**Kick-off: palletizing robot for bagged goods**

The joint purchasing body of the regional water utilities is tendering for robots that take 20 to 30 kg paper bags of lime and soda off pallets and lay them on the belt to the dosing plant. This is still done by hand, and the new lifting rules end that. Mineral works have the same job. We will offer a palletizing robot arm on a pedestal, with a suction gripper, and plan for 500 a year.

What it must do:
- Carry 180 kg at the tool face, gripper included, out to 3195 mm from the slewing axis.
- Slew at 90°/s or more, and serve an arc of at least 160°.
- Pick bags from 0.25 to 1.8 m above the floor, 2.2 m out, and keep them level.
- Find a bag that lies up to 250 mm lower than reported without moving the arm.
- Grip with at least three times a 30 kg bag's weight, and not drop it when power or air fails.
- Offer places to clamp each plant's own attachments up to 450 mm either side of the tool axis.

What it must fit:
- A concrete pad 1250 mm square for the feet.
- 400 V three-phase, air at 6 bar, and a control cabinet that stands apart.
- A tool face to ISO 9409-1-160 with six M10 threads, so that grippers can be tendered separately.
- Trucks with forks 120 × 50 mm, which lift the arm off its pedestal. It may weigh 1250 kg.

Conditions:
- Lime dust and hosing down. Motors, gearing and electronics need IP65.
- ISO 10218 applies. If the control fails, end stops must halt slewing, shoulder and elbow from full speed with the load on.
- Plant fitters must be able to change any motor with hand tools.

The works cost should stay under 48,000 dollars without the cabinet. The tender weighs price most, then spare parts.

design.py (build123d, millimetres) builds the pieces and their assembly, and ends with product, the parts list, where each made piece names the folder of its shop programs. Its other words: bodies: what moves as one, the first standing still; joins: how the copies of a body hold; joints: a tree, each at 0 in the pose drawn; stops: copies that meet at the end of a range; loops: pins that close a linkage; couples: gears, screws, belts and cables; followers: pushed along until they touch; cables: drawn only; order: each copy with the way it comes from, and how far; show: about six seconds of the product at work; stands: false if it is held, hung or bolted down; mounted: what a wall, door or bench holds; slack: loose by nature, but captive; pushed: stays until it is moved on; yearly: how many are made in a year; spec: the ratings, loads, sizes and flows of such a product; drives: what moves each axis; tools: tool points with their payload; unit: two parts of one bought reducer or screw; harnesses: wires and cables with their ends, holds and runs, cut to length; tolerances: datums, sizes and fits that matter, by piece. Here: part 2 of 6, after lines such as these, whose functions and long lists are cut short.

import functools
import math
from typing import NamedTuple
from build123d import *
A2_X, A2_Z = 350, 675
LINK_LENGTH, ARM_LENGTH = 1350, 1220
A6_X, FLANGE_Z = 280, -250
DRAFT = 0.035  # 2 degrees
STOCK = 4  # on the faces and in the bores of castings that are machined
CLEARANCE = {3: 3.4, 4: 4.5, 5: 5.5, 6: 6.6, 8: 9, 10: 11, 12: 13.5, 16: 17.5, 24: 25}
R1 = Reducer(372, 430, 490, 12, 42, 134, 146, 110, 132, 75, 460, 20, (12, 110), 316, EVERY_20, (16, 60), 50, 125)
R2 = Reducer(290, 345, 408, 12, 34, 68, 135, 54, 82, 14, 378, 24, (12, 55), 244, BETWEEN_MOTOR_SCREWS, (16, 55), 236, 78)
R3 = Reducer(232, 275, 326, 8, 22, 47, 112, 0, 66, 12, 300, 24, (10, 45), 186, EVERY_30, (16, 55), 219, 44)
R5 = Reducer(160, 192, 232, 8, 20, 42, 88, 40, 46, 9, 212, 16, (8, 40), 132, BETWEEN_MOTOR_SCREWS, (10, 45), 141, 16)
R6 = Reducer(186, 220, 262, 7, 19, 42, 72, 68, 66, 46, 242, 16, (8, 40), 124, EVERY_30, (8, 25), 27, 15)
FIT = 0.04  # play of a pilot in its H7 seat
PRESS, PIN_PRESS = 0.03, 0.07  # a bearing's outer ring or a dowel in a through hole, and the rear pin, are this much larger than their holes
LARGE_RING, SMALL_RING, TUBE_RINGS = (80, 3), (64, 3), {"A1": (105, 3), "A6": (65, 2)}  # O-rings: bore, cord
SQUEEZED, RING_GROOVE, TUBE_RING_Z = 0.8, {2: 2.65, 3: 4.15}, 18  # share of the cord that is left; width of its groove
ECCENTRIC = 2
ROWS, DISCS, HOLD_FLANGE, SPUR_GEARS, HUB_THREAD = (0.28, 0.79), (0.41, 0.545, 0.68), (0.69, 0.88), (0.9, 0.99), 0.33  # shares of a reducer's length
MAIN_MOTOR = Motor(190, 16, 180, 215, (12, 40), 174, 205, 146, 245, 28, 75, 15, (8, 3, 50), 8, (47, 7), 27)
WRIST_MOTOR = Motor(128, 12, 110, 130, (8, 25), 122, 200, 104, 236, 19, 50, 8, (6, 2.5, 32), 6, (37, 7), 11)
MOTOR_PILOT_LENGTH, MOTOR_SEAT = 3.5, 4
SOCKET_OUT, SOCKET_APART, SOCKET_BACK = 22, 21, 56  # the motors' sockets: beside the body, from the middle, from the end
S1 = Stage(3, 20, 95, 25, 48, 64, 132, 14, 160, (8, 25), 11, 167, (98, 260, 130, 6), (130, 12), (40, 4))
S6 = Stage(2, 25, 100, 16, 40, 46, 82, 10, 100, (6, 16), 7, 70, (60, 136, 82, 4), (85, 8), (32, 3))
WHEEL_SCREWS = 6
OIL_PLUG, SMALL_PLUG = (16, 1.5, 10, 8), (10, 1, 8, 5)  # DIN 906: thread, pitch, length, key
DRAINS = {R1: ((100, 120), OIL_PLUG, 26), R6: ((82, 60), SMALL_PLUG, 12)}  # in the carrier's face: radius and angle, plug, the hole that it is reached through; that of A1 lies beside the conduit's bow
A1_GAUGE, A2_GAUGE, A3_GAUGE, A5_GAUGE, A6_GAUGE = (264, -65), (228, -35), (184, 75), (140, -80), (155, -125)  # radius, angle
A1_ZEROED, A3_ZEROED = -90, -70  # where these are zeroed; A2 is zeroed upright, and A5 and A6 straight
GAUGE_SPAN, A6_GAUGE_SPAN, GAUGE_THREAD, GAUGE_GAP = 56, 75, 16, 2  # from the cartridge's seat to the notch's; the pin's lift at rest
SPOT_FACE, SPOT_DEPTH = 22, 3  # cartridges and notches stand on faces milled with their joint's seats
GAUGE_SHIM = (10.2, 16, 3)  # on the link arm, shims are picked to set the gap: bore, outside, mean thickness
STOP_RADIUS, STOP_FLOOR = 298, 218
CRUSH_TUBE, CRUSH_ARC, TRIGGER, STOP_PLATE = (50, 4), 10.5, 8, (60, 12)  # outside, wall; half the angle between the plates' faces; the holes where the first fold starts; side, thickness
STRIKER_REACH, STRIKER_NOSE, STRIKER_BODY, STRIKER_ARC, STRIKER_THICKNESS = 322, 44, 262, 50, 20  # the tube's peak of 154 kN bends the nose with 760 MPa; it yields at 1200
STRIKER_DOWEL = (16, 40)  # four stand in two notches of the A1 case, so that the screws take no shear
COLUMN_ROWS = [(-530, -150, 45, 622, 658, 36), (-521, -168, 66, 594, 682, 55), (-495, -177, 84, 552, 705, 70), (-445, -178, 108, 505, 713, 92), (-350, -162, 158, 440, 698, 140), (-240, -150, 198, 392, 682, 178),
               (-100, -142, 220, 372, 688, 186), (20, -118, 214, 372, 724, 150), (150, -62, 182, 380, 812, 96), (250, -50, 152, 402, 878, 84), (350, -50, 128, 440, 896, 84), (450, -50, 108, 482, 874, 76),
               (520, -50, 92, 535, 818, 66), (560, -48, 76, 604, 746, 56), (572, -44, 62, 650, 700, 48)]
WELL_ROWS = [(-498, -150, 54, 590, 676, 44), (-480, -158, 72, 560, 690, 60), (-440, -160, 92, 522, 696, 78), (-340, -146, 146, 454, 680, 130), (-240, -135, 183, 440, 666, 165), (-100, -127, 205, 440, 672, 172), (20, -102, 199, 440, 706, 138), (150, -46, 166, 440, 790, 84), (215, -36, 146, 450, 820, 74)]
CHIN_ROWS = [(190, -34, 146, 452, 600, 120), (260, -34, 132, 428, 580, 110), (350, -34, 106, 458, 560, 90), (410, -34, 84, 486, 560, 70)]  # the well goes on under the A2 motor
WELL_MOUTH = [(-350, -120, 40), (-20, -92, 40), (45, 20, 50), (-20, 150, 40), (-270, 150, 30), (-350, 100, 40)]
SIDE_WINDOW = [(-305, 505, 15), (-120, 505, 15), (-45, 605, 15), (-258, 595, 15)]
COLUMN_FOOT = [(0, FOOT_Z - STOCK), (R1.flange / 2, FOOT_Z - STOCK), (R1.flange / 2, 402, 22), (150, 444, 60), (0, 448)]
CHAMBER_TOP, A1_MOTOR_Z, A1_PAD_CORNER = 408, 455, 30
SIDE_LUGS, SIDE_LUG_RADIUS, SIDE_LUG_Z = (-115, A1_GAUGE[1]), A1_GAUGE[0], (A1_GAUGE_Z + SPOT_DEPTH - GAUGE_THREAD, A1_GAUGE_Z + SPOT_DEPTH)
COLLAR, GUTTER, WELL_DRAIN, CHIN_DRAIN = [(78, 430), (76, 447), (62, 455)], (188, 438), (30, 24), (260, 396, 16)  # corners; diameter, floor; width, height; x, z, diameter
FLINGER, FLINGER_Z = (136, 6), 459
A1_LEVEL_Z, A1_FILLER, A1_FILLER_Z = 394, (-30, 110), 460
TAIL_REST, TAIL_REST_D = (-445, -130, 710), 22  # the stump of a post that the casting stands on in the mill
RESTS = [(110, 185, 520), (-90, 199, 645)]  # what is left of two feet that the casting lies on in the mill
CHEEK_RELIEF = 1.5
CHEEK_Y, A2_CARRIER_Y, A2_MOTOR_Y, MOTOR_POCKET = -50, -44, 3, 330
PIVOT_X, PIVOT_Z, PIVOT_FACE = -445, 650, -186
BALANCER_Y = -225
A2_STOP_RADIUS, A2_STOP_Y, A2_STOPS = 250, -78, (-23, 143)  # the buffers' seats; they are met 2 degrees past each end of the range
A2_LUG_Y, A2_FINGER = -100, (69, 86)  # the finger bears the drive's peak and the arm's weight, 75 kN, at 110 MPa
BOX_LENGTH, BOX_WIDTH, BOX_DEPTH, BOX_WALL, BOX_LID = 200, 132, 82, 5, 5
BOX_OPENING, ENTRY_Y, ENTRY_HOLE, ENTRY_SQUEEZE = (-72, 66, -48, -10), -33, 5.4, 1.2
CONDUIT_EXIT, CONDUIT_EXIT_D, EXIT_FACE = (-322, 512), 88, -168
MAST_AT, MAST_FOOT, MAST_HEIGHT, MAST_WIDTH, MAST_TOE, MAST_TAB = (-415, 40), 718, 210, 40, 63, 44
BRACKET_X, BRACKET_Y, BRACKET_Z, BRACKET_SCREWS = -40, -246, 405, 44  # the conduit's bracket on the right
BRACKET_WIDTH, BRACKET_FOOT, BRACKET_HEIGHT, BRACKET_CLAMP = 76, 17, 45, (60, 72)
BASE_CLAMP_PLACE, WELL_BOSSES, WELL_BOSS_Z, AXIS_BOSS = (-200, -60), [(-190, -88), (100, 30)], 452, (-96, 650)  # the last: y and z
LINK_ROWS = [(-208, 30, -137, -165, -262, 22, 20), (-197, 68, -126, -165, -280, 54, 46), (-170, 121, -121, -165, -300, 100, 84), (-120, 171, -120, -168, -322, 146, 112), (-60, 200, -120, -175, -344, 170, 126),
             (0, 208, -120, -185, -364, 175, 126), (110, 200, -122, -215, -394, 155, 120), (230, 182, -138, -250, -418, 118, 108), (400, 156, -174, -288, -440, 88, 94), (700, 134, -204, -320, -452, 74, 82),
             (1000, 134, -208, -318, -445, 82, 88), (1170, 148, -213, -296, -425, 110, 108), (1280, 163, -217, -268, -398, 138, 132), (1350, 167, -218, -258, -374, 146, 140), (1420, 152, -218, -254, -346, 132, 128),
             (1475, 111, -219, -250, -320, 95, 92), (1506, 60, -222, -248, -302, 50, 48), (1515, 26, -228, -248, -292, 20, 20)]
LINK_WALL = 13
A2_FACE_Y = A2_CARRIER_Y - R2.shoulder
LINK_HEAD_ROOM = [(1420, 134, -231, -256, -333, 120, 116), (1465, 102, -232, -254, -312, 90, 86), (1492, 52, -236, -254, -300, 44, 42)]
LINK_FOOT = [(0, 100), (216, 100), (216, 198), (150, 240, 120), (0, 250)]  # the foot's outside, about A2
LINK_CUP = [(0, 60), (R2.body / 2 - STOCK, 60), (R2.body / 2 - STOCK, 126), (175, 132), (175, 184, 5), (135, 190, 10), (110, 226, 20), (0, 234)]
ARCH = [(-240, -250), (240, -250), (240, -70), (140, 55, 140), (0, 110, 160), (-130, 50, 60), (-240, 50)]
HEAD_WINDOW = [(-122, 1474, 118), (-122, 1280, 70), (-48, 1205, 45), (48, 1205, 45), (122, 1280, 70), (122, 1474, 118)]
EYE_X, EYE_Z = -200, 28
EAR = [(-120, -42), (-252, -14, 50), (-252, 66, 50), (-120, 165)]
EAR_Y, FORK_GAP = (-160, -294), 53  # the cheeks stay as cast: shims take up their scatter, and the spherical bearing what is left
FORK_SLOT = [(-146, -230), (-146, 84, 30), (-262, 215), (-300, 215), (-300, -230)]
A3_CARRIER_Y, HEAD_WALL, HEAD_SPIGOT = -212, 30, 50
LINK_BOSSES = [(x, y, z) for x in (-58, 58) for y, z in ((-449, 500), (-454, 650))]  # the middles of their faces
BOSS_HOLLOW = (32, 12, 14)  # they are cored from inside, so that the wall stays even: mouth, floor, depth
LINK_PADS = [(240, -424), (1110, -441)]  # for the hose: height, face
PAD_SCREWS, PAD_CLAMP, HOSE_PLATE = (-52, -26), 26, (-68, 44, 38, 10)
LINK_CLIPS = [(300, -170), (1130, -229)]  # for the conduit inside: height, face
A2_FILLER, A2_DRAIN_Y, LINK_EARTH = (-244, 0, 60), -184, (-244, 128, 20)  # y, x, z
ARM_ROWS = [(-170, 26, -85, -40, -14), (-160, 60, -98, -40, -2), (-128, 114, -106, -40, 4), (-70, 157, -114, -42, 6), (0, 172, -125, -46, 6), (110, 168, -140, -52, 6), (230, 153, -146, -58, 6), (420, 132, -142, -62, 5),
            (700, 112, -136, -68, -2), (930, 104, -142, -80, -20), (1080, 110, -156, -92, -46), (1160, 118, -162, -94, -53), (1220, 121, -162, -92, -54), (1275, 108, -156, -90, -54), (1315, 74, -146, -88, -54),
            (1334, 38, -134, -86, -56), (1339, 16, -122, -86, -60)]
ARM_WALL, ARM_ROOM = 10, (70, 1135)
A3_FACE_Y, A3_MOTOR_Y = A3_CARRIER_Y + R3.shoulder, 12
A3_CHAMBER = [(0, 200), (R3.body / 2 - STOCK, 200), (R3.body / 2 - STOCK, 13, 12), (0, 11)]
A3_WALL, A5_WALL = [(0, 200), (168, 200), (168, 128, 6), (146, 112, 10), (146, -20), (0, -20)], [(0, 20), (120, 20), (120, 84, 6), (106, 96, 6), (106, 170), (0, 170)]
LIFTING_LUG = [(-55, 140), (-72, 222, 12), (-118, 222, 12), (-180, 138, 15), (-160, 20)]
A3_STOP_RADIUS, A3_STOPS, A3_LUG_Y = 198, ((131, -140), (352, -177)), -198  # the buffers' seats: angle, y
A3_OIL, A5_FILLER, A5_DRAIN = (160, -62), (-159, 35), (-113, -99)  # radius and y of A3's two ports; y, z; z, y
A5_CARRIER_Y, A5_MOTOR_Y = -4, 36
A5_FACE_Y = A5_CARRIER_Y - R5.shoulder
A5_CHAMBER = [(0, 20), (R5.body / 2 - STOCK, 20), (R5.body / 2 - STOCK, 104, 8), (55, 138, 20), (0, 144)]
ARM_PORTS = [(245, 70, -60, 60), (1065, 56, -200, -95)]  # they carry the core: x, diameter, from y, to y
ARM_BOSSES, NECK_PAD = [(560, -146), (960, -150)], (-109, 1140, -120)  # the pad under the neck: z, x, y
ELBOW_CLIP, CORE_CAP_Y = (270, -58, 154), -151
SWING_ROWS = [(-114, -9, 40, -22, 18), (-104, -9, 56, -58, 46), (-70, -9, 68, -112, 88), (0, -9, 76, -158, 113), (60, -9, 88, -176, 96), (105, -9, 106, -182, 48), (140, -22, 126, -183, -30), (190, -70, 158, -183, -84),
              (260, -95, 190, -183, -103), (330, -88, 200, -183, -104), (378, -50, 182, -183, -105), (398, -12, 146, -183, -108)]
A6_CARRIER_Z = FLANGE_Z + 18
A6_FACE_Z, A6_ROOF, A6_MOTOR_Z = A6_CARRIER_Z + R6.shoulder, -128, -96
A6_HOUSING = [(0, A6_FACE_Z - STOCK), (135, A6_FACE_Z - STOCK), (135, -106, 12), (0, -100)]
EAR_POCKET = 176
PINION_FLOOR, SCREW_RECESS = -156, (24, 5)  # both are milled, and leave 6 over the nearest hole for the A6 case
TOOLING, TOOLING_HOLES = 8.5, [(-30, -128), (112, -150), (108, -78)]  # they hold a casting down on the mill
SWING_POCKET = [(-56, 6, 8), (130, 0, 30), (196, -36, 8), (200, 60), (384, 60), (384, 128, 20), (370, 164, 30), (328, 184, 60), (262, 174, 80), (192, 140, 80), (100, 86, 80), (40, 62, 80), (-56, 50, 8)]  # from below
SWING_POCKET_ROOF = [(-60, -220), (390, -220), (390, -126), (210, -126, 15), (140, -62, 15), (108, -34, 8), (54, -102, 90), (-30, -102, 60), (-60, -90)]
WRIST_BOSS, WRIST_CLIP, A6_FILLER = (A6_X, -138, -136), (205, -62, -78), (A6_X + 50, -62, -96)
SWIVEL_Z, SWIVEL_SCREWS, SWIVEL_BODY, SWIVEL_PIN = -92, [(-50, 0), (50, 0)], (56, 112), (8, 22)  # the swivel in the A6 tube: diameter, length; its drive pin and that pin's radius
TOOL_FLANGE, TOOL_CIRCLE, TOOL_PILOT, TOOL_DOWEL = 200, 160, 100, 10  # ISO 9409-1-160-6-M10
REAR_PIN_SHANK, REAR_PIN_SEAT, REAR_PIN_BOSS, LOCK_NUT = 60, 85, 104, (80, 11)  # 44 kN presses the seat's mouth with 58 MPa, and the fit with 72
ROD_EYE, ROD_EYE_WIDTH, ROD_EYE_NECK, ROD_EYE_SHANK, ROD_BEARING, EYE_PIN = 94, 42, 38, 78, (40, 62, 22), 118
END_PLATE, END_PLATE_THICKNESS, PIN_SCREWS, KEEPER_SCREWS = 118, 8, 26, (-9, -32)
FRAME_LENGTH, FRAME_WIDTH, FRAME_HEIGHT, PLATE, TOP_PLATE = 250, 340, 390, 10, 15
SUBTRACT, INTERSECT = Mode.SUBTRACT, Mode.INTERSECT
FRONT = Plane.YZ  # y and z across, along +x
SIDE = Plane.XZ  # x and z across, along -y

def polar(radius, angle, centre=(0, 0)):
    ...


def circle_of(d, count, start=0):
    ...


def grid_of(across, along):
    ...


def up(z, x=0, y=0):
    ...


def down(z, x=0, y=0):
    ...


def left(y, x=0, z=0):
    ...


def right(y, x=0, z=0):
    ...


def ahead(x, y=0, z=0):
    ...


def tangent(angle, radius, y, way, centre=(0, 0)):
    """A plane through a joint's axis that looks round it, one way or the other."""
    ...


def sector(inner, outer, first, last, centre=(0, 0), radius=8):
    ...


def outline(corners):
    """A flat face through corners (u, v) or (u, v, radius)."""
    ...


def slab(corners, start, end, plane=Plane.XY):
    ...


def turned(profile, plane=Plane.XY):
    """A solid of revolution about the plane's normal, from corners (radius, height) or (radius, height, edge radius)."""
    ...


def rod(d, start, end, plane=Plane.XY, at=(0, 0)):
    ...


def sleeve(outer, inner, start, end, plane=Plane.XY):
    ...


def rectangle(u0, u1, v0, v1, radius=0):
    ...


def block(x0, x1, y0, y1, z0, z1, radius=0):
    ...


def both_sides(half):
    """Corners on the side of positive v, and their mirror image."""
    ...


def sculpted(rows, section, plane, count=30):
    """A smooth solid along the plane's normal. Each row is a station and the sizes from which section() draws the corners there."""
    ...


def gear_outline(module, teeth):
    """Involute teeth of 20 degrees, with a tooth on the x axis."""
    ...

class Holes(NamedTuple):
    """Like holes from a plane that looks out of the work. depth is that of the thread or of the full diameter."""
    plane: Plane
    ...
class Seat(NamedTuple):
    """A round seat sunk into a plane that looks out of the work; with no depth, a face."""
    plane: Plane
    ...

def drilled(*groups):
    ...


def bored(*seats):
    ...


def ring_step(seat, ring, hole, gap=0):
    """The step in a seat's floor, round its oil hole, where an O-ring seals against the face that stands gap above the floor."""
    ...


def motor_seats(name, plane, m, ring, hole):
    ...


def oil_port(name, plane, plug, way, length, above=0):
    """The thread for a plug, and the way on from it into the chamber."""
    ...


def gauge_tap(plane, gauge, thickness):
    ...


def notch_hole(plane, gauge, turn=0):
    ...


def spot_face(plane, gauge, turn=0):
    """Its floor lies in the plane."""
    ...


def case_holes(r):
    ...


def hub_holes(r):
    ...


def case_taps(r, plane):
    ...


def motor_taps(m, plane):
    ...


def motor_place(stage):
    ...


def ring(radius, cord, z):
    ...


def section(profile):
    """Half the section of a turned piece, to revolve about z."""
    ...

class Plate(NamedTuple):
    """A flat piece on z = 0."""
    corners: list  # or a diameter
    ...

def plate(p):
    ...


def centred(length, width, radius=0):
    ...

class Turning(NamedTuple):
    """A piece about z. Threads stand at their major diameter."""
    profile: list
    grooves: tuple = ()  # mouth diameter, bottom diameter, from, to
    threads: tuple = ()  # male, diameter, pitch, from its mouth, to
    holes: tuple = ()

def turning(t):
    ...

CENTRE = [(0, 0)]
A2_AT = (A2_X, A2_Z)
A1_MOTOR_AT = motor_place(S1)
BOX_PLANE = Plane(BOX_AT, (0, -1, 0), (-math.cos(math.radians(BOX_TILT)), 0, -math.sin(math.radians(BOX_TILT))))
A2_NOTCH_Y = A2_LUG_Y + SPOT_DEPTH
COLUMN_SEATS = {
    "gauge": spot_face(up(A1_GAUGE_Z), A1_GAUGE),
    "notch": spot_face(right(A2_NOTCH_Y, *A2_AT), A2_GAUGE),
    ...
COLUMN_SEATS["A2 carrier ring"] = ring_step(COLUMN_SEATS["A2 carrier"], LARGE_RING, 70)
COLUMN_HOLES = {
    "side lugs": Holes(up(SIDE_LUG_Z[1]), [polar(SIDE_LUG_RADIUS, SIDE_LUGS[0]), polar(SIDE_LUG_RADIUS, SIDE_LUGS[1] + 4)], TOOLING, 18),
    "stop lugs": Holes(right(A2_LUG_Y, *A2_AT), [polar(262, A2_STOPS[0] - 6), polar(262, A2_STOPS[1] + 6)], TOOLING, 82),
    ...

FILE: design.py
def motor_pad(margin, start, end):
    """The square that the A1 motor stands on."""
    side = MAIN_MOTOR.square + 2 * margin
    return slab(centred(side, side, A1_PAD_CORNER - margin), start, end, up(A1_MOTOR_Z, *A1_MOTOR_AT))


def stop_lug(angle, way):
    """A buffer's seat, and the buttress behind it."""
    return [polar(195, angle, A2_AT), (*polar(276, angle, A2_AT), 8), (*polar(276, angle - way * 11, A2_AT), 14), polar(195, angle - way * 45, A2_AT)]


def column_section(right_side, left_side, low, high, crest):
    return [(0, low, 0), (0.8 * left_side, low + 0.1 * left_side, 45), (left_side, low + 0.45 * (high - low), 150), (crest, high - 0.06 * crest, 35), (0, high, 0),
            (right_side, high + right_side * DRAFT, 22), (right_side, low - right_side * DRAFT, 22)]


@functools.cache
def column_skin():
    with BuildPart() as skin:
        add(sculpted(COLUMN_ROWS, column_section, FRONT, 34))
        add([slab(stop_lug(angle, way), 20, -A2_LUG_Y, SIDE) for angle, way in zip(A2_STOPS, (1, -1))])
        add(rod(R2.flange + 10, CHEEK_RELIEF - CHEEK_Y, 140, SIDE, A2_AT), mode=SUBTRACT)
        add(turned(COLUMN_FOOT))
        add([turned([(0, y - 20), (17.5, y - 20), (15, R1.flange / 2), (0, R1.flange / 2)], left(0, x, z)) for x, y, z in RESTS])
        add(rod(TAIL_REST_D, TAIL_REST[2] - 6, TAIL_REST[2], at=TAIL_REST[:2]))
        add([slab(sector(235, 280, angle - 6, angle + 6), *SIDE_LUG_Z) for angle in SIDE_LUGS])
        add(turned([(0, -30), (REAR_PIN_BOSS / 2 + 1, -30), (REAR_PIN_BOSS / 2, STOCK), (0, STOCK)], right(PIVOT_FACE, PIVOT_X, PIVOT_Z)))
        add(block(MAST_AT[0] - MAST_TOE, MAST_AT[0] + 8, MAST_AT[1] - 20, MAST_AT[1] + 20, 690, MAST_FOOT, 8))
        add(slab(rectangle(BRACKET_X - BRACKET_WIDTH / 2, BRACKET_X + BRACKET_WIDTH / 2, BRACKET_Z - BRACKET_FOOT, BRACKET_Z + BRACKET_FOOT, 8), 200, -BRACKET_Y, SIDE))
        add(rod(CONDUIT_EXIT_D + 20, 130, -EXIT_FACE, SIDE, CONDUIT_EXIT))
        add(turned([(0, -24), (16, -24), (15, 0), (0, 0)], COLUMN_HOLES["level"].plane))
    return skin.part


@functools.cache
def column_rooms():
    """The gear chamber, the well for the A1 motor and the harness, and the A2 motor's pocket."""
    with BuildPart() as well:
        add(sculpted(WELL_ROWS, column_section, FRONT, 14))
        add([slab(WELL_MOUTH, 600, 800), motor_pad(9, -5, 60), sculpted(CHIN_ROWS, column_section, FRONT, 6), rod(GUTTER[0], GUTTER[1], FLINGER_Z + 10)])
        add(rod(MOTOR_POCKET + 46, -300, 300, SIDE, A2_AT), mode=SUBTRACT)
        add([motor_pad(0, -55, STOCK), *(rod(30, 400, WELL_BOSS_Z, at=at) for at in WELL_BOSSES), rod(30, 400, A1_FILLER_Z, at=A1_FILLER)], mode=SUBTRACT)
        add([turned([(0, COLLAR[0][1]), *COLLAR, (0, COLLAR[-1][1])]), rod(30, -30, 0, left(AXIS_BOSS[0], 0, AXIS_BOSS[1]))], mode=SUBTRACT)
        add(slab(rectangle(-200, 200, -200, BOX_WIDTH / 2 + 16), -17, 100, BOX_PLANE), mode=SUBTRACT)
        add([rod(REAR_PIN_BOSS - 4, -PIVOT_FACE - REAR_PIN_SEAT - 12, 200, SIDE, (PIVOT_X, PIVOT_Z)), block(MAST_AT[0] - MAST_TOE, MAST_AT[0] - 8, MAST_AT[1] - 14, MAST_AT[1] + 14, 688, 720, 8)], mode=SUBTRACT)
    radius = R1.body / 2 - STOCK
    chamber = turned([(0, 300), (radius, 300), (radius, CHAMBER_TOP, 2), (84, CHAMBER_TOP), (76, CHAMBER_TOP - 2 - STOCK), (58, CHAMBER_TOP - 2 - STOCK), (58, 470), (0, 470)])
    pocket = turned([(0, -90), (35, -90), (35, STOCK), (150, STOCK), (152, -16, 6), (174, -16, 8), (174, 36, 20), (MOTOR_POCKET / 2 - 2, 56, 20), (MOTOR_POCKET / 2 + 4, 220), (0, 220)], left(A2_MOTOR_Y, *A2_AT))
    pinion_way = turned([(0, 404), (88, 404), (88, 426, 8), (38, 430), (38, 480), (0, 480)], up(0, *A1_MOTOR_AT)) & rod(464, 400, 500)
    return [well.part, chamber, pocket, pinion_way, rod(REAR_PIN_SHANK - 2 * STOCK, STOCK - REAR_PIN_SEAT, 30, right(PIVOT_FACE, PIVOT_X, PIVOT_Z)),
            slab(rectangle(22, 92, A2_Z - 84, A2_Z + 48, 25), 100, 230, FRONT),  # cable way to the A2 motor
            slab(SIDE_WINDOW, -260, -130, SIDE), rod(CONDUIT_EXIT_D, 110, 200, SIDE, CONDUIT_EXIT),
            slab(rectangle(-WELL_DRAIN[0] / 2, WELL_DRAIN[0] / 2, GUTTER[1] - 1, GUTTER[1] - 1 + WELL_DRAIN[1], 8), GUTTER[0] / 2 - 12, 175, SIDE),
            slab(rectangle(-260, 200, -120, BOX_WIDTH / 2 + 2), 0, 160, BOX_PLANE),  # where the resolver box lies
            slab(rectangle(*BOX_OPENING, 12), -60, 10, BOX_PLANE)]


@functools.cache
def column_casting():
    with BuildPart() as casting:
        add(column_skin())
        for room in column_rooms():
            add(room, mode=SUBTRACT)
    return casting.part


def make_column():
    with BuildPart() as column:
        add(column_casting())
        add(motor_pad(2, 0, STOCK + 1), mode=SUBTRACT)
        add(bored(*COLUMN_SEATS.values()), mode=SUBTRACT)
        add(drilled(*COLUMN_HOLES.values()), mode=SUBTRACT)
    return column.part


# ---------------------------------------------------------------- link arm
A3_AT = (0, LINK_LENGTH)
A3_NOTCH_Y = A3_LUG_Y + SPOT_DEPTH
A2_GAUGE_Y, A3_GAUGE_Y = (y - GAUGE_SPAN + GAUGE_SHIM[2] for y in (A2_NOTCH_Y, A3_NOTCH_Y))
LINK_SEATS = {
    "foot": Seat(left(A2_FACE_Y), 410, 0, above=STOCK),
    "A2 case": Seat(left(A2_FACE_Y), R2.body, 21, lead_in=1),
    "head": Seat(left(A3_CARRIER_Y, *A3_AT), 280, 0, above=STOCK),
    "screw heads": Seat(right(A3_CARRIER_Y - HEAD_WALL, *A3_AT), 218, 0, above=STOCK),
    "A3 spigot": Seat(left(A3_CARRIER_Y, *A3_AT), HEAD_SPIGOT, HEAD_WALL + 1, lead_in=1),  # out of the solid, so that the casting's shrinkage is not in the distance of the axes
    "pin": Seat(right(EAR_Y[1], EYE_X, EYE_Z), ROD_BEARING[0], EYE_PIN + 1, lead_in=0.5)}
LINK_HOLES = {
    "A2 case": case_taps(R2, left(A2_FACE_Y)),
    "A3 carrier": Holes(left(A3_CARRIER_Y, *A3_AT), hub_holes(R3), CLEARANCE[16], HEAD_WALL + 1),
    "keeper": Holes(right(EAR_Y[1], EYE_X, EYE_Z), [(0, KEEPER_SCREWS[1])], 8, 14, "tap"),
    "lug": Holes(right(-195, -186, 215), CENTRE, 20, 48),
    "A2 gauge": gauge_tap(right(A2_GAUGE_Y), A2_GAUGE, 20),
    "A3 gauge": gauge_tap(right(A3_GAUGE_Y, *A3_AT), A3_GAUGE, 30),
    "filler": Holes(right(*A2_FILLER), CENTRE, OIL_PLUG[0], 24, "tap", pitch=OIL_PLUG[1], above=3),
    **oil_port("drain", down(LINK_ROWS[0][0], 0, A2_DRAIN_Y), OIL_PLUG, 10, 56, 1),
    "earth": Holes(right(*LINK_EARTH), CENTRE, 8, 14, "tap"),
    **{f"pad {k}": Holes(right(y, 0, z), [(x, 0) for x in PAD_SCREWS], 8, 12, "tap") for k, (z, y) in enumerate(LINK_PADS)},
    **{f"clip {k}": Holes(right(y - 8, 0, z), CENTRE, 10, 32, "tap") for k, (z, y) in enumerate(LINK_CLIPS)}}


def link_section(half, inner, widest, outer, inner_half, outer_half):
    side = [(inner_half, inner - inner_half * DRAFT, 30), (half, widest, 60), (outer_half, outer + outer_half * 0.08, 16)]
    return [(0, inner, 0), *side, (0, outer, 0), *((-x, y, blend) for x, y, blend in side[::-1])]


@functools.cache
def link_skin():
    with BuildPart() as skin:
        add(sculpted(LINK_ROWS, link_section, Plane.XY, 40))
        add(turned([(0, -45), (202, -45), (202, STOCK), (0, STOCK)], left(A2_FACE_Y)))
        add(turned([(0, -20), (135, -20), (135, STOCK), (0, STOCK)], left(A3_CARRIER_Y, *A3_AT)))
        add(slab(EAR, -EAR_Y[0], -EAR_Y[1] - 4, SIDE))
        add(rod(84, -10, 0, right(EAR_Y[1], EYE_X, EYE_Z)))
        add([slab(sector(226, 274, *A2_FINGER, radius=5), 62, 165, SIDE), slab(sector(205, 280, A2_FINGER[0] - 7, A2_FINGER[1] + 7, radius=12), 120, 162, SIDE)])  # the finger that meets the A2 buffers, and its plinth
        add([slab(sector(179, 217, 230, 246, A3_AT, 5), 128, 270, SIDE), slab(sector(181, 219, 242, 278, A3_AT, 5), 160, 236, SIDE)])  # meet the A3 buffers
        add(slab([(-120, 150), (-208, 178, 12), (-216, 245, 16), (-110, 262)], 150, 195, SIDE))  # lifting lug
        add([slab(sector(190, 243, A2_GAUGE[1] - 4, A2_GAUGE[1] + 4, radius=10), -A2_GAUGE_Y - 20, -A2_GAUGE_Y, SIDE), slab(sector(150, 199, A3_GAUGE[1] - 7, A3_GAUGE[1] + 7, A3_AT, 10), -A3_GAUGE_Y - 30, -A3_GAUGE_Y, SIDE)])
        add([block(HOSE_PLATE[0], 14, y, y + 16, z - HOSE_PLATE[2] / 2, z + HOSE_PLATE[2] / 2) for z, y in LINK_PADS])
        add([turned([(0, 436), (16, 436), (13, -y, 2), (0, -y)], right(0, x, z)) for x, y, z in LINK_BOSSES])
    return skin.part


@functools.cache
def link_rooms():
    """The hollow for the harness with its mouth and its window, and the cup for the A2 reducer."""
    rows = [(z, half - LINK_WALL, inner - LINK_WALL, widest, outer + LINK_WALL, a - 9, b - 9) for z, half, inner, widest, outer, a, b in LINK_ROWS[5:14]]
    mouth, floor, depth = BOSS_HOLLOW
    with BuildPart() as hollow:
        add(sculpted(rows + LINK_HEAD_ROOM, link_section, Plane.XY, 26))
        add([turned([(0, -depth), (mouth / 2, -depth), (floor / 2, 0, 4), (0, 0)], right(y + LINK_WALL, x, z)) for x, y, z in LINK_BOSSES])
        add([slab(ARCH, 190, 430, SIDE), slab(HEAD_WINDOW, 280, 470, SIDE)])
        add([turned(LINK_FOOT, SIDE), rod(24, -14, 0, LINK_HOLES["earth"].plane)], mode=SUBTRACT)
        add(slab([(-122, -42), *EAR[1:3], (-122, 172)], 150, -EAR_Y[1] + 10, SIDE), mode=SUBTRACT)
        add(rod(216, -A3_CARRIER_Y, HEAD_WALL + STOCK - A3_CARRIER_Y, SIDE, A3_AT), mode=SUBTRACT)
        add([rod(30, -y - 14, -y + 8, SIDE, (0, z)) for z, y in LINK_CLIPS], mode=SUBTRACT)
    return [hollow.part, turned(LINK_CUP, SIDE), slab(FORK_SLOT, -BALANCER_Y - FORK_GAP / 2, -BALANCER_Y + FORK_GAP / 2, SIDE), rod(40, 180, 240, SIDE, (0, 975))]


@functools.cache
def link_casting():
    with BuildPart() as casting:
        add(link_skin())
        for room in link_rooms():
            add(room, mode=SUBTRACT)
    return casting.part


def make_link_arm():
    with BuildPart() as link:
        add(link_casting())
        add(bored(*LINK_SEATS.values()), mode=SUBTRACT)
        add(drilled(*LINK_HOLES.values()), mode=SUBTRACT)
    return link.part


# ---------------------------------------------------------------- forearm
A3_BUFFERS = [tangent(angle, A3_STOP_RADIUS, y, way) for (angle, y), way in zip(A3_STOPS, (1, -1))]
A5_NOTCH_Y = SWING_ROWS[0][1] + SPOT_DEPTH
ARM_SEATS = {
    "gauge": spot_face(right(A5_NOTCH_Y - GAUGE_SPAN, ARM_LENGTH), A5_GAUGE),
    "notch": spot_face(right(A3_NOTCH_Y), A3_GAUGE, A3_ZEROED),
    "A3 face": Seat(right(A3_FACE_Y), R3.flange + 8, 0, R3.body - 2 * STOCK, STOCK),
    "A3 case": Seat(right(A3_FACE_Y), R3.body, R3.length - R3.shoulder + 2, R3.body - 2 * STOCK, lead_in=1),
    "motor face": Seat(left(A3_MOTOR_Y), 256, 0, 70, STOCK),
    **motor_seats("motor", left(A3_MOTOR_Y), MAIN_MOTOR, LARGE_RING, 70),
    "A5 face": Seat(left(A5_FACE_Y, ARM_LENGTH), R5.flange + 8, 0, R5.body - 2 * STOCK, STOCK),
    "A5 case": Seat(left(A5_FACE_Y, ARM_LENGTH), R5.body, R5.length - R5.shoulder + 2, R5.body - 2 * STOCK, lead_in=1)}

ARM_HOLES = {
    "A3 case": case_taps(R3, right(A3_FACE_Y)),
    "motor": motor_taps(MAIN_MOTOR, left(A3_MOTOR_Y)),
    "A5 case": case_taps(R5, left(A5_FACE_Y, ARM_LENGTH)),
    "rear buffer": Holes(A3_BUFFERS[0], CENTRE, 8, 15, "tap"),
    "front buffer": Holes(A3_BUFFERS[1], CENTRE, 8, 15, "tap"),
    "lug": Holes(right(-39, -98, 196), CENTRE, 20, 38),
    **oil_port("A3 filler", up(A3_OIL[0], 0, A3_OIL[1]), OIL_PLUG, 10, 40, 9),
    **oil_port("A3 drain", down(-A3_OIL[0], 0, A3_OIL[1]), OIL_PLUG, 10, 40, 9),
    "A5 filler": Holes(right(A5_FILLER[0], ARM_LENGTH, A5_FILLER[1]), CENTRE, OIL_PLUG[0], 24, "tap", pitch=OIL_PLUG[1], above=3),
    **oil_port("A5 drain", down(A5_DRAIN[0], ARM_LENGTH, A5_DRAIN[1]), SMALL_PLUG, 6, 28, 6),
    "gauge": gauge_tap(right(A5_NOTCH_Y - GAUGE_SPAN, ARM_LENGTH), A5_GAUGE, GAUGE_THREAD),
    "notch": notch_hole(right(A3_NOTCH_Y), A3_GAUGE, A3_ZEROED),
    "elbow clip": Holes(up(ELBOW_CLIP[2], *ELBOW_CLIP[:2]), CENTRE, 10, 22, "tap"),
    **{f"clip {k}": Holes(right(y, x), CENTRE, 10, 22, "tap") for k, (x, y) in enumerate(ARM_BOSSES)}}


def arm_section(half, right_side, widest, left_side):
    top = [(right_side + 0.07 * half, 0.7 * half, 16), (widest, half, 40), (left_side - 0.8 * half * DRAFT, 0.8 * half, 24)]
    return both_sides([(right_side, 0, 0), *top, (left_side, 0, 0)])


@functools.cache
def arm_skin():
    with BuildPart() as skin:
        add(sculpted(ARM_ROWS, arm_section, FRONT, 40))
        add(rod(R3.flange + 2, -112, STOCK, right(A3_FACE_Y)))
        add(rod(248, -20, STOCK, left(A3_MOTOR_Y)))
        add(rod(R5.flange, -36, STOCK, left(A5_FACE_Y, ARM_LENGTH)))
        add(slab(LIFTING_LUG, 3, 39, SIDE))
        add([slab(sector(150, 219, A3_STOPS[0][0], A3_STOPS[0][0] - 10), 30, 160, SIDE), slab(sector(172, 219, A3_STOPS[1][0], A3_STOPS[1][0] + 24), 125, -A3_LUG_Y, SIDE)])  # lugs for the buffers
        add(slab(sector(108, 154, A5_GAUGE[1] - 6, A5_GAUGE[1] + 6, radius=10), SPOT_DEPTH - GAUGE_THREAD, SPOT_DEPTH, ARM_HOLES["gauge"].plane))
        add([turned([(0, -14), (20, -14), (16, 0, 2), (0, 0)], plane) for plane in (*(right(y, x) for x, y in ARM_BOSSES), up(ELBOW_CLIP[2], *ELBOW_CLIP[:2]))])
        add(turned([(0, -28), (19, -28), (17, 0, 2), (0, 0)], down(*NECK_PAD)))
    return skin.part


@functools.cache
def arm_rooms():
    """The hollow of the beam and the two oil chambers."""
    inside = [(x, half - ARM_WALL, right_side + ARM_WALL, widest, left_side - ARM_WALL) for x, half, right_side, widest, left_side in ARM_ROWS[5:11]]
    with BuildPart() as hollow:
        add(sculpted([(ARM_ROOM[0], 158, -124, -50, -5), *inside, (ARM_ROOM[1], 102, -148, -93, -62)], arm_section, FRONT, 18))
        add([turned(A3_WALL, SIDE), turned(A5_WALL, right(0, ARM_LENGTH))], mode=SUBTRACT)
        add([rod(d, y0, y1, left(0, x)) for x, d, y0, y1 in ARM_PORTS])
    with BuildPart() as chamber:
        add([turned(A3_CHAMBER, SIDE), rod(70, -50, 40, SIDE)])
        add([turned([(0, 0), (17, 0), (15, 28, 6), (0, 28)], right(0, *at)) for at in ARM_HOLES["motor"].at], mode=SUBTRACT)  # bosses for the motor's screws
    return [hollow.part, chamber.part, turned(A5_CHAMBER, right(0, ARM_LENGTH))]


@functools.cache
def arm_casting():
    with BuildPart() as casting:
        add(arm_skin())
        for room in arm_rooms():
            add(room, mode=SUBTRACT)
    return casting.part


def make_forearm():
    with BuildPart() as arm:
        add(arm_casting())
        add(bored(*ARM_SEATS.values()), mode=SUBTRACT)
        add(drilled(*ARM_HOLES.values()), mode=SUBTRACT)
    return arm.part


# ---------------------------------------------------------------- swing frame
A6_MOTOR_AT = (A6_X + motor_place(S6)[0], motor_place(S6)[1])
SWING_SEATS = {
    "gauge": spot_face(up(FLANGE_Z + A6_GAUGE_SPAN, A6_X), A6_GAUGE),
    "notch": spot_face(right(A5_NOTCH_Y), A5_GAUGE),
    "A5 carrier": Seat(right(-9), R5.carrier, A5_CARRIER_Y + 9, 60, 1, 1),
    "A5 motor face": Seat(left(A5_MOTOR_Y), EAR_POCKET - 16, 0, 60, 3),
    **motor_seats("A5 motor", left(A5_MOTOR_Y), WRIST_MOTOR, SMALL_RING, 60),
    "A6 face": Seat(down(A6_FACE_Z, A6_X), 278, 0, R6.body - 2 * STOCK, STOCK),
    "A6 case": Seat(down(A6_FACE_Z, A6_X), R6.body, R6.length - R6.shoulder + 2, R6.body - 2 * STOCK, lead_in=1),
    "seal face": Seat(down(A6_ROOF - 1, A6_X), 110, 0, 74, 3),
    "seal": Seat(down(A6_ROOF - 1, A6_X), S6.seal[0], S6.seal[1], 74, lead_in=1),
    "A6 motor face": Seat(up(A6_MOTOR_Z, *A6_MOTOR_AT), 166, 0, 52, STOCK),
    **motor_seats("A6 motor", up(A6_MOTOR_Z, *A6_MOTOR_AT), WRIST_MOTOR, SMALL_RING, 52),
    "pinion": Seat(up(A6_MOTOR_Z - MOTOR_SEAT, *A6_MOTOR_AT), 60, A6_MOTOR_Z - MOTOR_SEAT - PINION_FLOOR, 48),
    "shaft screw": Seat(up(PINION_FLOOR, *A6_MOTOR_AT), *SCREW_RECESS, above=STOCK)}
SWING_SEATS["A5 carrier ring"] = ring_step(SWING_SEATS["A5 carrier"], SMALL_RING, 60)
SWING_HOLES = {
    "tooling": Holes(right(-14), TOOLING_HOLES, TOOLING, 70),
    "tooling, far side": Holes(left(122), [(x, -z) for x, z in TOOLING_HOLES], TOOLING, 70),
    "A5 carrier": Holes(left(A5_MOTOR_Y), hub_holes(R5), CLEARANCE[10], A5_MOTOR_Y - A5_CARRIER_Y + 1, sink=(18, 11)),
    "A5 motor": motor_taps(WRIST_MOTOR, left(A5_MOTOR_Y)),
    "A6 case": case_taps(R6, down(A6_FACE_Z, A6_X)),
    "A6 motor": motor_taps(WRIST_MOTOR, up(A6_MOTOR_Z, *A6_MOTOR_AT)),
    **oil_port("level", right(WRIST_BOSS[1], WRIST_BOSS[0], WRIST_BOSS[2]), OIL_PLUG, 8, 34),
    **oil_port("filler", up(A6_FILLER[2], *A6_FILLER[:2]), OIL_PLUG, 10, A6_FILLER[2] - A6_ROOF + 1),
    "gauge": gauge_tap(up(FLANGE_Z + A6_GAUGE_SPAN, A6_X), A6_GAUGE, GAUGE_THREAD),
    "notch": notch_hole(right(A5_NOTCH_Y), A5_GAUGE)._replace(depth=14),
    "swivel": Holes(up(SWIVEL_Z, A6_X), SWIVEL_SCREWS, 5, 13, "tap"),
    "clip": Holes(up(WRIST_CLIP[2], *WRIST_CLIP[:2]), CENTRE, 10, 15, "tap")}


def swing_section(right_side, left_side, low, high):
    return [(0, low, 0), (left_side - 4, low + left_side * DRAFT, 18), (left_side, (low + high) / 2, 40), (left_side - 6, high - left_side * DRAFT, 18), (0, high, 0),
            (right_side, high + right_side * DRAFT, 4), (right_side, low - right_side * DRAFT, 4)]


@functools.cache
def swing_skin():
    with BuildPart() as skin:
        add(sculpted(SWING_ROWS, swing_section, FRONT, 26))
        add(turned(A6_HOUSING, up(0, A6_X)))
        add(rod(160, -28, STOCK, up(A6_MOTOR_Z, *A6_MOTOR_AT)))
        add([rod(28, -14, 0, SWING_HOLES["level"].plane), rod(28, -14, 0, SWING_HOLES["filler"].plane), rod(28, -34, 0, SWING_HOLES["clip"].plane)])
        add([rod(16, -14, 0, SWING_HOLES["swivel"].plane, at) for at in SWIVEL_SCREWS])
        add(slab(sector(125, 168, A6_GAUGE[1] - 6, A6_GAUGE[1] + 6, radius=10), SPOT_DEPTH - GAUGE_THREAD, SPOT_DEPTH, SWING_HOLES["gauge"].plane))
    return skin.part


@functools.cache
def swing_rooms():
    """The A6 gear chamber, the A5 motor's pocket and the hollow underside."""
    radius = R6.body / 2 - STOCK
    chamber = turned([(0, -225), (radius, -225), (radius, A6_ROOF, 2), (58, A6_ROOF), (52, A6_ROOF - 4), (37, A6_ROOF - 4), (37, -70), (0, -70)], up(0, A6_X))
    pocket = turned([(0, -80), (30, -80), (30, 3), (77, 3), (78, -16, 4), (EAR_POCKET / 2, -16, 4), (EAR_POCKET / 2 + 3, 90), (0, 90)], left(A5_MOTOR_Y))
    with BuildPart() as underside:
        add(slab(SWING_POCKET, -220, 0))
        add(slab(SWING_POCKET_ROOF, -220, 20, SIDE), mode=INTERSECT)
        add([turned([(0, -230), (132, -230), (132, -112, 14), (0, -112)], up(0, A6_X)), rod(86, -174, 0, at=A6_MOTOR_AT)], mode=SUBTRACT)
    return [chamber, pocket, underside.part, rod(52, PINION_FLOOR + STOCK, -70, at=A6_MOTOR_AT)]


@functools.cache
def swing_casting():
    with BuildPart() as casting:
        add(swing_skin())
        add(swing_rooms(), mode=SUBTRACT)
    return casting.part


def make_swing_frame():
    with BuildPart() as frame:
        add(swing_casting())
        add(bored(*SWING_SEATS.values()), mode=SUBTRACT)
        add(drilled(*SWING_HOLES.values()), mode=SUBTRACT)
    return frame.part


# ---------------------------------------------------------------- cycloidal reducers, bought
def reducer_gap(r):
    """The room between carrier and case."""
    return (r.body - r.carrier) / 4


def cranks(r):
    return circle_of(2 * r.crank, 3)


def posts(r):
    return circle_of(2 * r.crank, 3, 60)


def reducer_centre(r):
    """What the middle of discs and hold flange must pass."""
    return r.bore + 16 if r in (R1, R6) else max(r.bore, 30)


def ball_row(shaft, seat, z):
    """A bearing's outer ring with its balls, which run in a raceway of the shaft."""
    gap = (seat - shaft) / 2
    with BuildPart() as bearing:
        with BuildSketch(SIDE):
            add(outline(rectangle(shaft / 2 + gap / 2, seat / 2, z - 0.65 * gap, z + 0.65 * gap)))
            with Locations((shaft / 2 + 0.2 * gap, z)):
                Circle(gap / 2)
        revolve(axis=Axis.Z)
    return bearing.part


def raceway(shaft, seat, z):
    gap = (seat - shaft) / 2
    return ring(shaft / 2 + 0.2 * gap, gap + FIT, z)


def lip_seal(shaft, seat, width):
    """A rotary shaft seal with its open side toward +z."""
    r, h = shaft / 2, (seat - shaft) / 2
    shape = [(1, 0), (1, 1), (0.74, 1), (0.72, 0.28), (0.42, 0.28), (0.42, 0.95), (0.2, 0.95), (0, 0.8), (0, 0.68), (0.22, 0.28), (0.22, 0)]
    with BuildPart() as seal:
        revolve(section([(r + a * h, b * width) for a, b in shape]), Axis.Z)
    return seal.part


def case_notch(r):
    """Width and depth of the notches between the case's screws."""
    return r.flange * math.pi / r.case_count / 2, (r.flange - r.body) / 3


def make_reducer_case(r, notched=False):
    bore, pilot = r.carrier / 2 + reducer_gap(r), (r.body - FIT) / 2
    with BuildPart() as case:
        revolve(section([(bore, r.start), (r.body / 2, r.start, 2), (r.body / 2, r.seat), (r.flange / 2, r.seat, 2), (r.flange / 2, r.shoulder, 1), (pilot, r.shoulder), (pilot, r.length - 1), (pilot - 1, r.length), (bore, r.length)]), Axis.Z)
        add(sleeve(r.body + 1, r.body - 4.8, r.shoulder + 4, r.shoulder + 8), mode=SUBTRACT)
        add([rod(CLEARANCE[r.case_screw[0]], r.seat, r.shoulder, at=at) for at in case_holes(r)], mode=SUBTRACT)
        if notched:
            width, deep = case_notch(r)
            notch = block(r.flange / 2 - deep, r.flange / 2 + 6, -width / 2, width / 2, r.seat - 1, (r.seat + r.shoulder) / 2, deep / 4)
            add([notch.rotate(Axis.Z, 360 * k / r.case_count) for k in range(r.case_count)], mode=SUBTRACT)
    return case.part


def make_reducer_carrier(r):
    radius, length = (r.carrier - FIT) / 2, r.length
    middle, low, high = reducer_centre(r) / 2, DISCS[0] * length - 1, HOLD_FLANGE[0] * length
    foot = [(r.bore / 2, low), (r.bore / 2, 0)] if r.bore else [(middle, low), (middle, low - 6), (0, low - 6), (0, -6), ((HEAD_SPIGOT - FIT) / 2 - 1, -6), ((HEAD_SPIGOT - FIT) / 2, -5), ((HEAD_SPIGOT - FIT) / 2, 0)]
    with BuildPart() as carrier:
        revolve(section([*foot, (radius - 1, 0), (radius, 1), (radius, low)]), Axis.Z)
        add([rod(0.3 * r.crank, low, high, at=at) for at in posts(r)])
        add(sleeve(2 * radius, 2 * middle, high, HOLD_FLANGE[1] * length))
        add([raceway(r.carrier, r.carrier + 2 * reducer_gap(r), share * length) for share in ROWS], mode=SUBTRACT)
        add([rod(0.22 * length, 0.36 * length, length, at=at) for at in cranks(r)], mode=SUBTRACT)
        add([rod(r.hub_screw[0], 0, HUB_THREAD * length, at=at) for at in hub_holes(r)], mode=SUBTRACT)
        if r in (R1, R6):
            (out, angle), plug, _ = DRAINS[r]
            drain = [rod(plug[0], 0, plug[2] + 2, at=(out, 0)), rod(0.6 * plug[0], 0, low, at=(out, 0)), rod(0.04 * length, out, radius, ahead(0, 0, 0.195 * length))]  # from under the discs, and from behind the lip seal
            add([ring(middle, 6 + FIT, ROWS[1] * length), *(way.rotate(Axis.Z, angle) for way in drain)], mode=SUBTRACT)
    return carrier.part


def make_reducer_bearing(r):
    return ball_row(r.carrier, r.carrier + 2 * reducer_gap(r), 0)


def make_reducer_seal(r):
    return lip_seal(r.carrier - FIT, r.carrier + 2 * reducer_gap(r), 0.08 * r.length)


def make_tube_seal(r, s):
    """As it is sold: its lip is narrower than the tube, and its rubber shell wider than the seat."""
    return lip_seal(r.bore - 0.8, s.seal[0] + 0.3, s.seal[1])


def make_o_ring(bore, cord):
    with BuildPart() as o_ring:
        Torus((bore + cord) / 2, cord / 2)
    return o_ring.part


def make_reducer_o_ring(r):
    with BuildPart() as o_ring:
        Torus(r.body / 2 - 1, 1.5)
    return o_ring.part


def make_reducer_disc(r, side):
    """One of the two cycloid discs, thrown to +x or -x."""
    k, throw = (1 - side) // 2, side * ECCENTRIC
    with BuildPart() as disc:
        with BuildSketch(Plane.XY.offset(DISCS[k] * r.length + 0.2)):
            with Locations((throw, 0)):
                Circle(r.carrier / 2 + reducer_gap(r) - ECCENTRIC - 0.3)
                Circle(reducer_centre(r) / 2 + ECCENTRIC + 1, mode=SUBTRACT)
                with Locations(*posts(r)):
                    Circle(0.15 * r.crank + ECCENTRIC + 0.5, mode=SUBTRACT)
                with Locations(*cranks(r)):
                    Circle(0.11 * r.length + 2 * ECCENTRIC, mode=SUBTRACT)
        extrude(amount=(DISCS[k + 1] - DISCS[k]) * r.length - 0.4)
    return disc.part


def make_reducer_crank(r):
    with BuildPart() as crank:
        add(rod(0.22 * r.length, 0.36 * r.length, SPUR_GEARS[1] * r.length))
        for k, side in enumerate((1, -1)):
            add(rod(0.22 * r.length + 4 * ECCENTRIC, DISCS[k] * r.length + 0.2, DISCS[k + 1] * r.length - 0.2, at=(side * ECCENTRIC, 0)))
        add(rod(2 * (r.crank - r.sun) - 0.2, *(share * r.length for share in SPUR_GEARS)))
    return crank.part


def wheel_holes(s):
    return circle_of(s.circle, WHEEL_SCREWS)


def make_centre_gear(r, s):
    """The sleeve of a hollow reducer, which takes the wheel and drives the three cranks."""
    bore, outside, top = r.bore / 2 + 1.5, (reducer_centre(r) - FIT) / 2, r.length + s.rest
    low, high = (share * r.length for share in SPUR_GEARS)
    rim, spigot = s.circle / 2 + s.screw[0] + 1, (s.spigot - FIT) / 2
    with BuildPart() as gear:
        revolve(section([(bore, DISCS[0] * r.length), (outside, DISCS[0] * r.length), (outside, low), (r.sun, low), (r.sun, high + 0.5), (rim, high + 0.5), (rim, top), (spigot, top), (spigot, top + 5), (spigot - 1, top + 6), (bore, top + 6)]), Axis.Z)
        add(ring(reducer_centre(r) / 2, 6, ROWS[1] * r.length))
        add([rod(s.screw[0], high + 0.5, top, at=at) for at in wheel_holes(s)], mode=SUBTRACT)
    return gear.part


def keyway(m, start, end):
    return block(0, m.shaft / 2 + m.key[1] + 0.3, -m.key[0] / 2, m.key[0] / 2, start, end)


def make_input_gear(r, m, reach):
    """The reducer's own input gear, on the motor's shaft; reach: from the motor's flange to its end."""
    hub, end = m.shaft / 2 + 7, m.shaft_length + 2
    neck = CLEARANCE[m.end_screw] / 2
    with BuildPart() as gear:
        revolve(section([(m.shaft / 2, m.collar), (hub, m.collar), (hub, end + 6), (r.sun, end + 12), (r.sun, reach), (neck, reach), (neck, end), (m.shaft / 2, end)]), Axis.Z)
        add(keyway(m, m.collar, end), mode=SUBTRACT)
    return gear.part


# ---------------------------------------------------------------- servomotors, bought
def motor_room(m):
    return min(m.body - 14, m.circle - 2 * m.screw[0] - 10)


def motor_journal(m):
    return m.shaft + 7


def motor_rows(m):
    return -m.flange, 14 - m.length


def motor_socket(m, side):
    """The mouth of the power socket (side 1) or of the resolver's (-1); both look toward the flange."""
    return m.body / 2 + SOCKET_OUT, side * SOCKET_APART, SOCKET_BACK - m.length


def make_motor_housing(m):
    corner, journal, (front, rear) = m.circle / 2 * math.sqrt(0.5) - m.screw[0], motor_journal(m), motor_rows(m)
    with BuildPart() as housing:
        extrude(outline(centred(m.square, m.square, 14)), m.flange, dir=(0, 0, -1))
        with BuildSketch(down(-m.flange)):
            Rectangle(m.body, m.body)
            with Locations(*grid_of(2 * corner + 60, 2 * corner + 60)):
                RectangleRounded(60, 60, 1.2 * m.screw[0], mode=SUBTRACT)
        extrude(amount=m.length - m.flange)
        revolve(section([(0, 0), ((m.pilot - FIT) / 2, 0), ((m.pilot - FIT) / 2, MOTOR_PILOT_LENGTH - 0.5), (m.pilot / 2 - 0.5, MOTOR_PILOT_LENGTH), (0, MOTOR_PILOT_LENGTH)]), Axis.Z)
        for side in (1, -1):
            x, y, z = motor_socket(m, side)
            add([block(m.body / 2 - 1, x + 13, y - 13, y + 13, z - 50, z - 22, 6), rod(25, z - 24, z, at=(x, y))])
            add(sleeve(20, 14, -12, 0, up(z, x, y)), mode=SUBTRACT)
        add([rod(motor_room(m), rear + 12, front - 12), rod(journal + 1, -m.length, 10), rod(journal + 30, front - 14, front + 10), rod(journal + 30, rear - 10, rear + 14)], mode=SUBTRACT)
        add(rod(m.seal[0], MOTOR_PILOT_LENGTH - m.seal[1], MOTOR_PILOT_LENGTH), mode=SUBTRACT)
        add([rod(CLEARANCE[m.screw[0]], -m.flange, 0, at=at) for at in circle_of(m.circle, 4, 45)], mode=SUBTRACT)
    return housing.part


def make_motor_cap(m):
    def octagon(size):
        return both_sides([(size / 2, 0.27 * size, 4), (0.27 * size, size / 2, 4), (-0.27 * size, size / 2, 4), (-size / 2, 0.27 * size, 4)])

    with BuildPart() as cap:
        loft([up(-m.length) * outline(octagon(m.cap)), up(-m.overall) * outline(octagon(m.cap - 10))])
        add(rod(m.cap - 24, 4 - m.overall, -m.length), mode=SUBTRACT)
    return cap.part


def make_motor_stator(m):
    outer, inner, first, last = motor_room(m) / 2, 0.29 * motor_room(m), -m.flange - 14, -0.7 * m.length
    with BuildPart() as stator:
        revolve(section([(inner, first - 16), (inner + 4, first - 16), (inner + 4, first, 6), (outer - 7, first, 6), (outer - 7, first - 16), (outer, first - 16),
                         (outer, last + 16), (outer - 7, last + 16), (outer - 7, last, 6), (inner + 4, last, 6), (inner + 4, last + 16), (inner, last + 16)]), Axis.Z)
    return stator.part


def make_motor_rotor(m):
    journal, magnets, first, last = motor_journal(m) / 2 - FIT / 2, 0.29 * motor_room(m) - 0.8, -m.flange - 30, 16 - 0.7 * m.length
    shaft, tail = (m.shaft - FIT / 2) / 2, 10 - m.overall
    with BuildPart() as rotor:
        revolve(section([(0, tail), (8, tail), (8, -m.length), (journal, -m.length), (journal, last), (magnets, last), (magnets, first), (journal, first), (journal, m.collar), (shaft, m.collar),
                         (shaft, m.shaft_length - 1), (shaft - 1, m.shaft_length), (0, m.shaft_length)]), Axis.Z)
        with BuildSketch(Plane((0, 0, (m.collar + m.shaft_length) / 2), (0, 0, 1), (1, 0, 0))):
            SlotOverall(m.key[2], m.key[0] - FIT / 2)  # DIN 6885 key
        extrude(amount=m.shaft / 2 + m.key[1])
        add([rod(m.end_screw, m.shaft_length - 24, m.shaft_length), *(raceway(motor_journal(m), motor_journal(m) + 30, z) for z in motor_rows(m))], mode=SUBTRACT)
    return rotor.part


def make_motor_bearing(m):
    return ball_row(motor_journal(m), motor_journal(m) + 30, 0)


def make_motor_seal(m):
    """It lies flush in the pilot, with its lip toward the reducer's oil."""
    return lip_seal(motor_journal(m) - FIT, *m.seal)


def make_motor_brake(m):
    with BuildPart() as brake:
        add(sleeve(0.8 * motor_room(m), motor_journal(m) + 1, motor_rows(m)[1] + 12, -0.7 * m.length - 3))
    return brake.part


def make_motor_resolver(m):
    with BuildPart() as resolver:
        add(sleeve(52, 17, -m.length - 22, -m.length))
    return resolver.part


# ---------------------------------------------------------------- the spur stages of A1 and A6, with bought gears
def pinion_blank(s, m):
    tip, bore, teeth = s.module * (s.pinion + 2) / 2, m.shaft / 2, s.pinion_length - s.width - 2
    return Turning([(bore + 0.5, 0), (s.hub / 2 - 1, 0), (s.hub / 2, 1), (s.hub / 2, teeth), (tip, teeth), (tip, s.pinion_length), (bore, s.pinion_length), (bore, 0.5)])


def pinion(s, m):
    with BuildPart() as gear:
        add(turning(pinion_blank(s, m)))
        extrude(gear_outline(s.module, s.pinion), s.pinion_length, dir=(0, 0, 1), mode=INTERSECT)
        add(keyway(m, 0, s.pinion_length), mode=SUBTRACT)
    return gear.part


def wheel_blank(s):
    tip, bore, recess, web = s.module * (s.wheel + 2) / 2, s.spigot / 2, s.circle / 2 + s.screw[0] + 2, s.width - s.sink
    return Turning([(bore + 0.5, 0), (tip, 0), (tip, s.width), (recess, s.width), (recess, web, 1), (bore, web), (bore, 0.5)], holes=(Holes(up(web), wheel_holes(s), CLEARANCE[s.screw[0]], web + 1),))


def wheel(s):
    blank = wheel_blank(s)
    with BuildPart() as gear:
        extrude(gear_outline(s.module, s.wheel), s.width, dir=(0, 0, 1))
        revolve(section([(0, 0), blank.profile[0], *blank.profile[:2:-1], (0, s.width)]), Axis.Z, mode=SUBTRACT)
        add(drilled(*blank.holes), mode=SUBTRACT)
    return gear.part


def cable_tube(r, s):
    """Its collar is clamped under the carrier and an O-ring seals it in the carrier's bore; the lip seal in the housing's roof runs on its upper end."""
    (bore, length, collar, height), outside, cord = s.tube, (r.bore - FIT) / 2, TUBE_RINGS["A1" if s is S1 else "A6"][1]
    groove = (2 * outside, r.bore - 2 * SQUEEZED * cord, TUBE_RING_Z - RING_GROOVE[cord] / 2, TUBE_RING_Z + RING_GROOVE[cord] / 2)
    return Turning([(bore / 2 + 2, 0), (collar / 2, 0), (collar / 2, height), (outside, height), (outside, length - 3), (outside - 1, length), (bore / 2 + 1.5, length), (bore / 2, length - 1.5), (bore / 2, 2)], [groove])


def pinion_washer(s, m):
    return Plate(s.washer[0], s.washer[1], [(CLEARANCE[m.end_screw], CENTRE)])


def make_a1_pinion():
    return pinion(S1, MAIN_MOTOR)


def make_a6_pinion():
    return pinion(S6, WRIST_MOTOR)


def make_a1_wheel():
    return wheel(S1)


def make_a6_wheel():
    return wheel(S6)


def make_a1_cable_tube():
    return turning(cable_tube(R1, S1))


FLINGER_RING = Plate(*FLINGER, [(R1.bore - 1, CENTRE)])


def make_flinger():
    """It is stretched on the A1 cable tube."""
    return plate(FLINGER_RING)


def make_a6_cable_tube():
    return turning(cable_tube(R6, S6))


def make_a1_washer():
    return plate(pinion_washer(S1, MAIN_MOTOR))


def make_a6_washer():
    return plate(pinion_washer(S6, WRIST_MOTOR))


# the tool's face is ISO 9409-1-160-6-M10
FLANGE_THICKNESS = A6_CARRIER_Z - FLANGE_Z
FLANGE_HOLES = {
    "carrier": Holes(down(0), hub_holes(R6), CLEARANCE[8], FLANGE_THICKNESS + 1, sink=(14, 9)),
    "tool": Holes(down(0), circle_of(TOOL_CIRCLE, 6, 30), 10, FLANGE_THICKNESS + 3, "tap"),
    "dowel": Holes(down(0), [(TOOL_CIRCLE / 2, 0)], TOOL_DOWEL, 10, "ream"),
    "drain": Holes(down(0), [polar(DRAINS[R6][0][0], -DRAINS[R6][0][1])], DRAINS[R6][2], FLANGE_THICKNESS + 1)}
FLANGE = Turning([(TOOL_PILOT / 2 + 0.5, 0), (TOOL_FLANGE / 2 - 1, 0), (TOOL_FLANGE / 2, 1), (TOOL_FLANGE / 2, FLANGE_THICKNESS + 3), (R6.carrier / 2 + 0.5, FLANGE_THICKNESS + 3), (R6.carrier / 2, FLANGE_THICKNESS + 2.5),
                  (R6.carrier / 2, FLANGE_THICKNESS), (S6.tube[2] / 2 + 0.1, FLANGE_THICKNESS), (S6.tube[2] / 2 + 0.1, FLANGE_THICKNESS - S6.tube[3]), (S6.tube[0] / 2 + 2, FLANGE_THICKNESS - S6.tube[3]),
                  (S6.tube[0] / 2 + 2, 11), (S6.tube[0] / 2 + 7, 6), (TOOL_PILOT / 2, 6), (TOOL_PILOT / 2, 0.5)], holes=tuple(FLANGE_HOLES.values()))


def make_tool_flange():
    return turning(FLANGE)


# ---------------------------------------------------------------- the swivel in A6, bought: slip rings for the gripper's bus and the camera's network, and one air passage
SWIVEL_FLANGE, SWIVEL_END = 6, -SWIVEL_BODY[1] - 10
SWIVEL_INLETS = dict(zip(("air", "bus", "network"), circle_of(36, 3, 180)))
SWIVEL_OUTLETS = {"air": (0, -14), "bus": (-11, -4), "network": (11, -4)}


def make_swivel_stator():
    d, length = SWIVEL_BODY
    with BuildPart() as stator:
        add([rod(d, -length, 0), rod(d + 8, 0, SWIVEL_FLANGE), slab(centred(2 * SWIVEL_SCREWS[1][0] + 16, 20, 7), 0, SWIVEL_FLANGE)])
        add([rod(14, SWIVEL_FLANGE, SWIVEL_FLANGE + 10, at=at) for at in SWIVEL_INLETS.values()])
        add([rod(30, -length, -10), rod(44, 8 - length, -20), *(rod(CLEARANCE[5], 0, SWIVEL_FLANGE, at=at) for at in SWIVEL_SCREWS)], mode=SUBTRACT)
    return stator.part


def make_swivel_rotor():
    """Its pin reaches down into the fork of the adapter plate."""
    d, length = SWIVEL_BODY
    with BuildPart() as rotor:
        add([rod(d - 2, SWIVEL_END, -length - 0.5), rod(30 - FIT, -length - 0.5, -11), rod(42, 8 + FIT - length, -20 - FIT)])
        add(rod(SWIVEL_PIN[0], FLANGE_Z - TOP_PLATE - SWIVEL_Z, SWIVEL_END, at=(0, SWIVEL_PIN[1])))
    return rotor.part


# ---------------------------------------------------------------- drag stop and zeroing
STRIKER_SCREWS, STRIKER_BORE = [k % R1.case_count for k in range(-3, 3)], R1.body / 2 + 2  # which of the A1 case's screws hold it
STRIKER_SIDE = [polar(STRIKER_BORE, STRIKER_ARC), (*polar(STRIKER_BODY, STRIKER_ARC), 6), (*polar(STRIKER_BODY / math.cos(math.radians(20)), STRIKER_ARC - 22), STRIKER_BODY - 4),
                (STRIKER_BODY, STRIKER_NOSE / 2, 4), (STRIKER_REACH, STRIKER_NOSE / 2, 4)]
KEY_APART = case_notch(R1)[0] - STRIKER_DOWEL[0] - 0.1
STRIKER_KEYS = [polar(side * KEY_APART / 2, angle + 90, polar((R1.flange - case_notch(R1)[1]) / 2, angle)) for angle in (-360 / R1.case_count, 360 / R1.case_count) for side in (-1, 1)]
STRIKER = Plate(both_sides([(STRIKER_BORE / math.cos(math.radians(STRIKER_ARC)), 0, STRIKER_BORE), *STRIKER_SIDE]), STRIKER_THICKNESS, holes=(
    Holes(up(STRIKER_THICKNESS), [case_holes(R1)[k] for k in STRIKER_SCREWS], CLEARANCE[12], STRIKER_THICKNESS + 1), Holes(up(STRIKER_THICKNESS), STRIKER_KEYS, STRIKER_DOWEL[0] - PRESS, STRIKER_THICKNESS + 1, "ream")))
STOP_END = Plate(centred(STOP_PLATE[0], STOP_PLATE[0], 4), STOP_PLATE[1])
CRUSH_HALF = STOP_RADIUS * math.tan(math.radians(CRUSH_ARC)) - STOP_PLATE[1] / math.cos(math.radians(CRUSH_ARC))  # half the tube's length
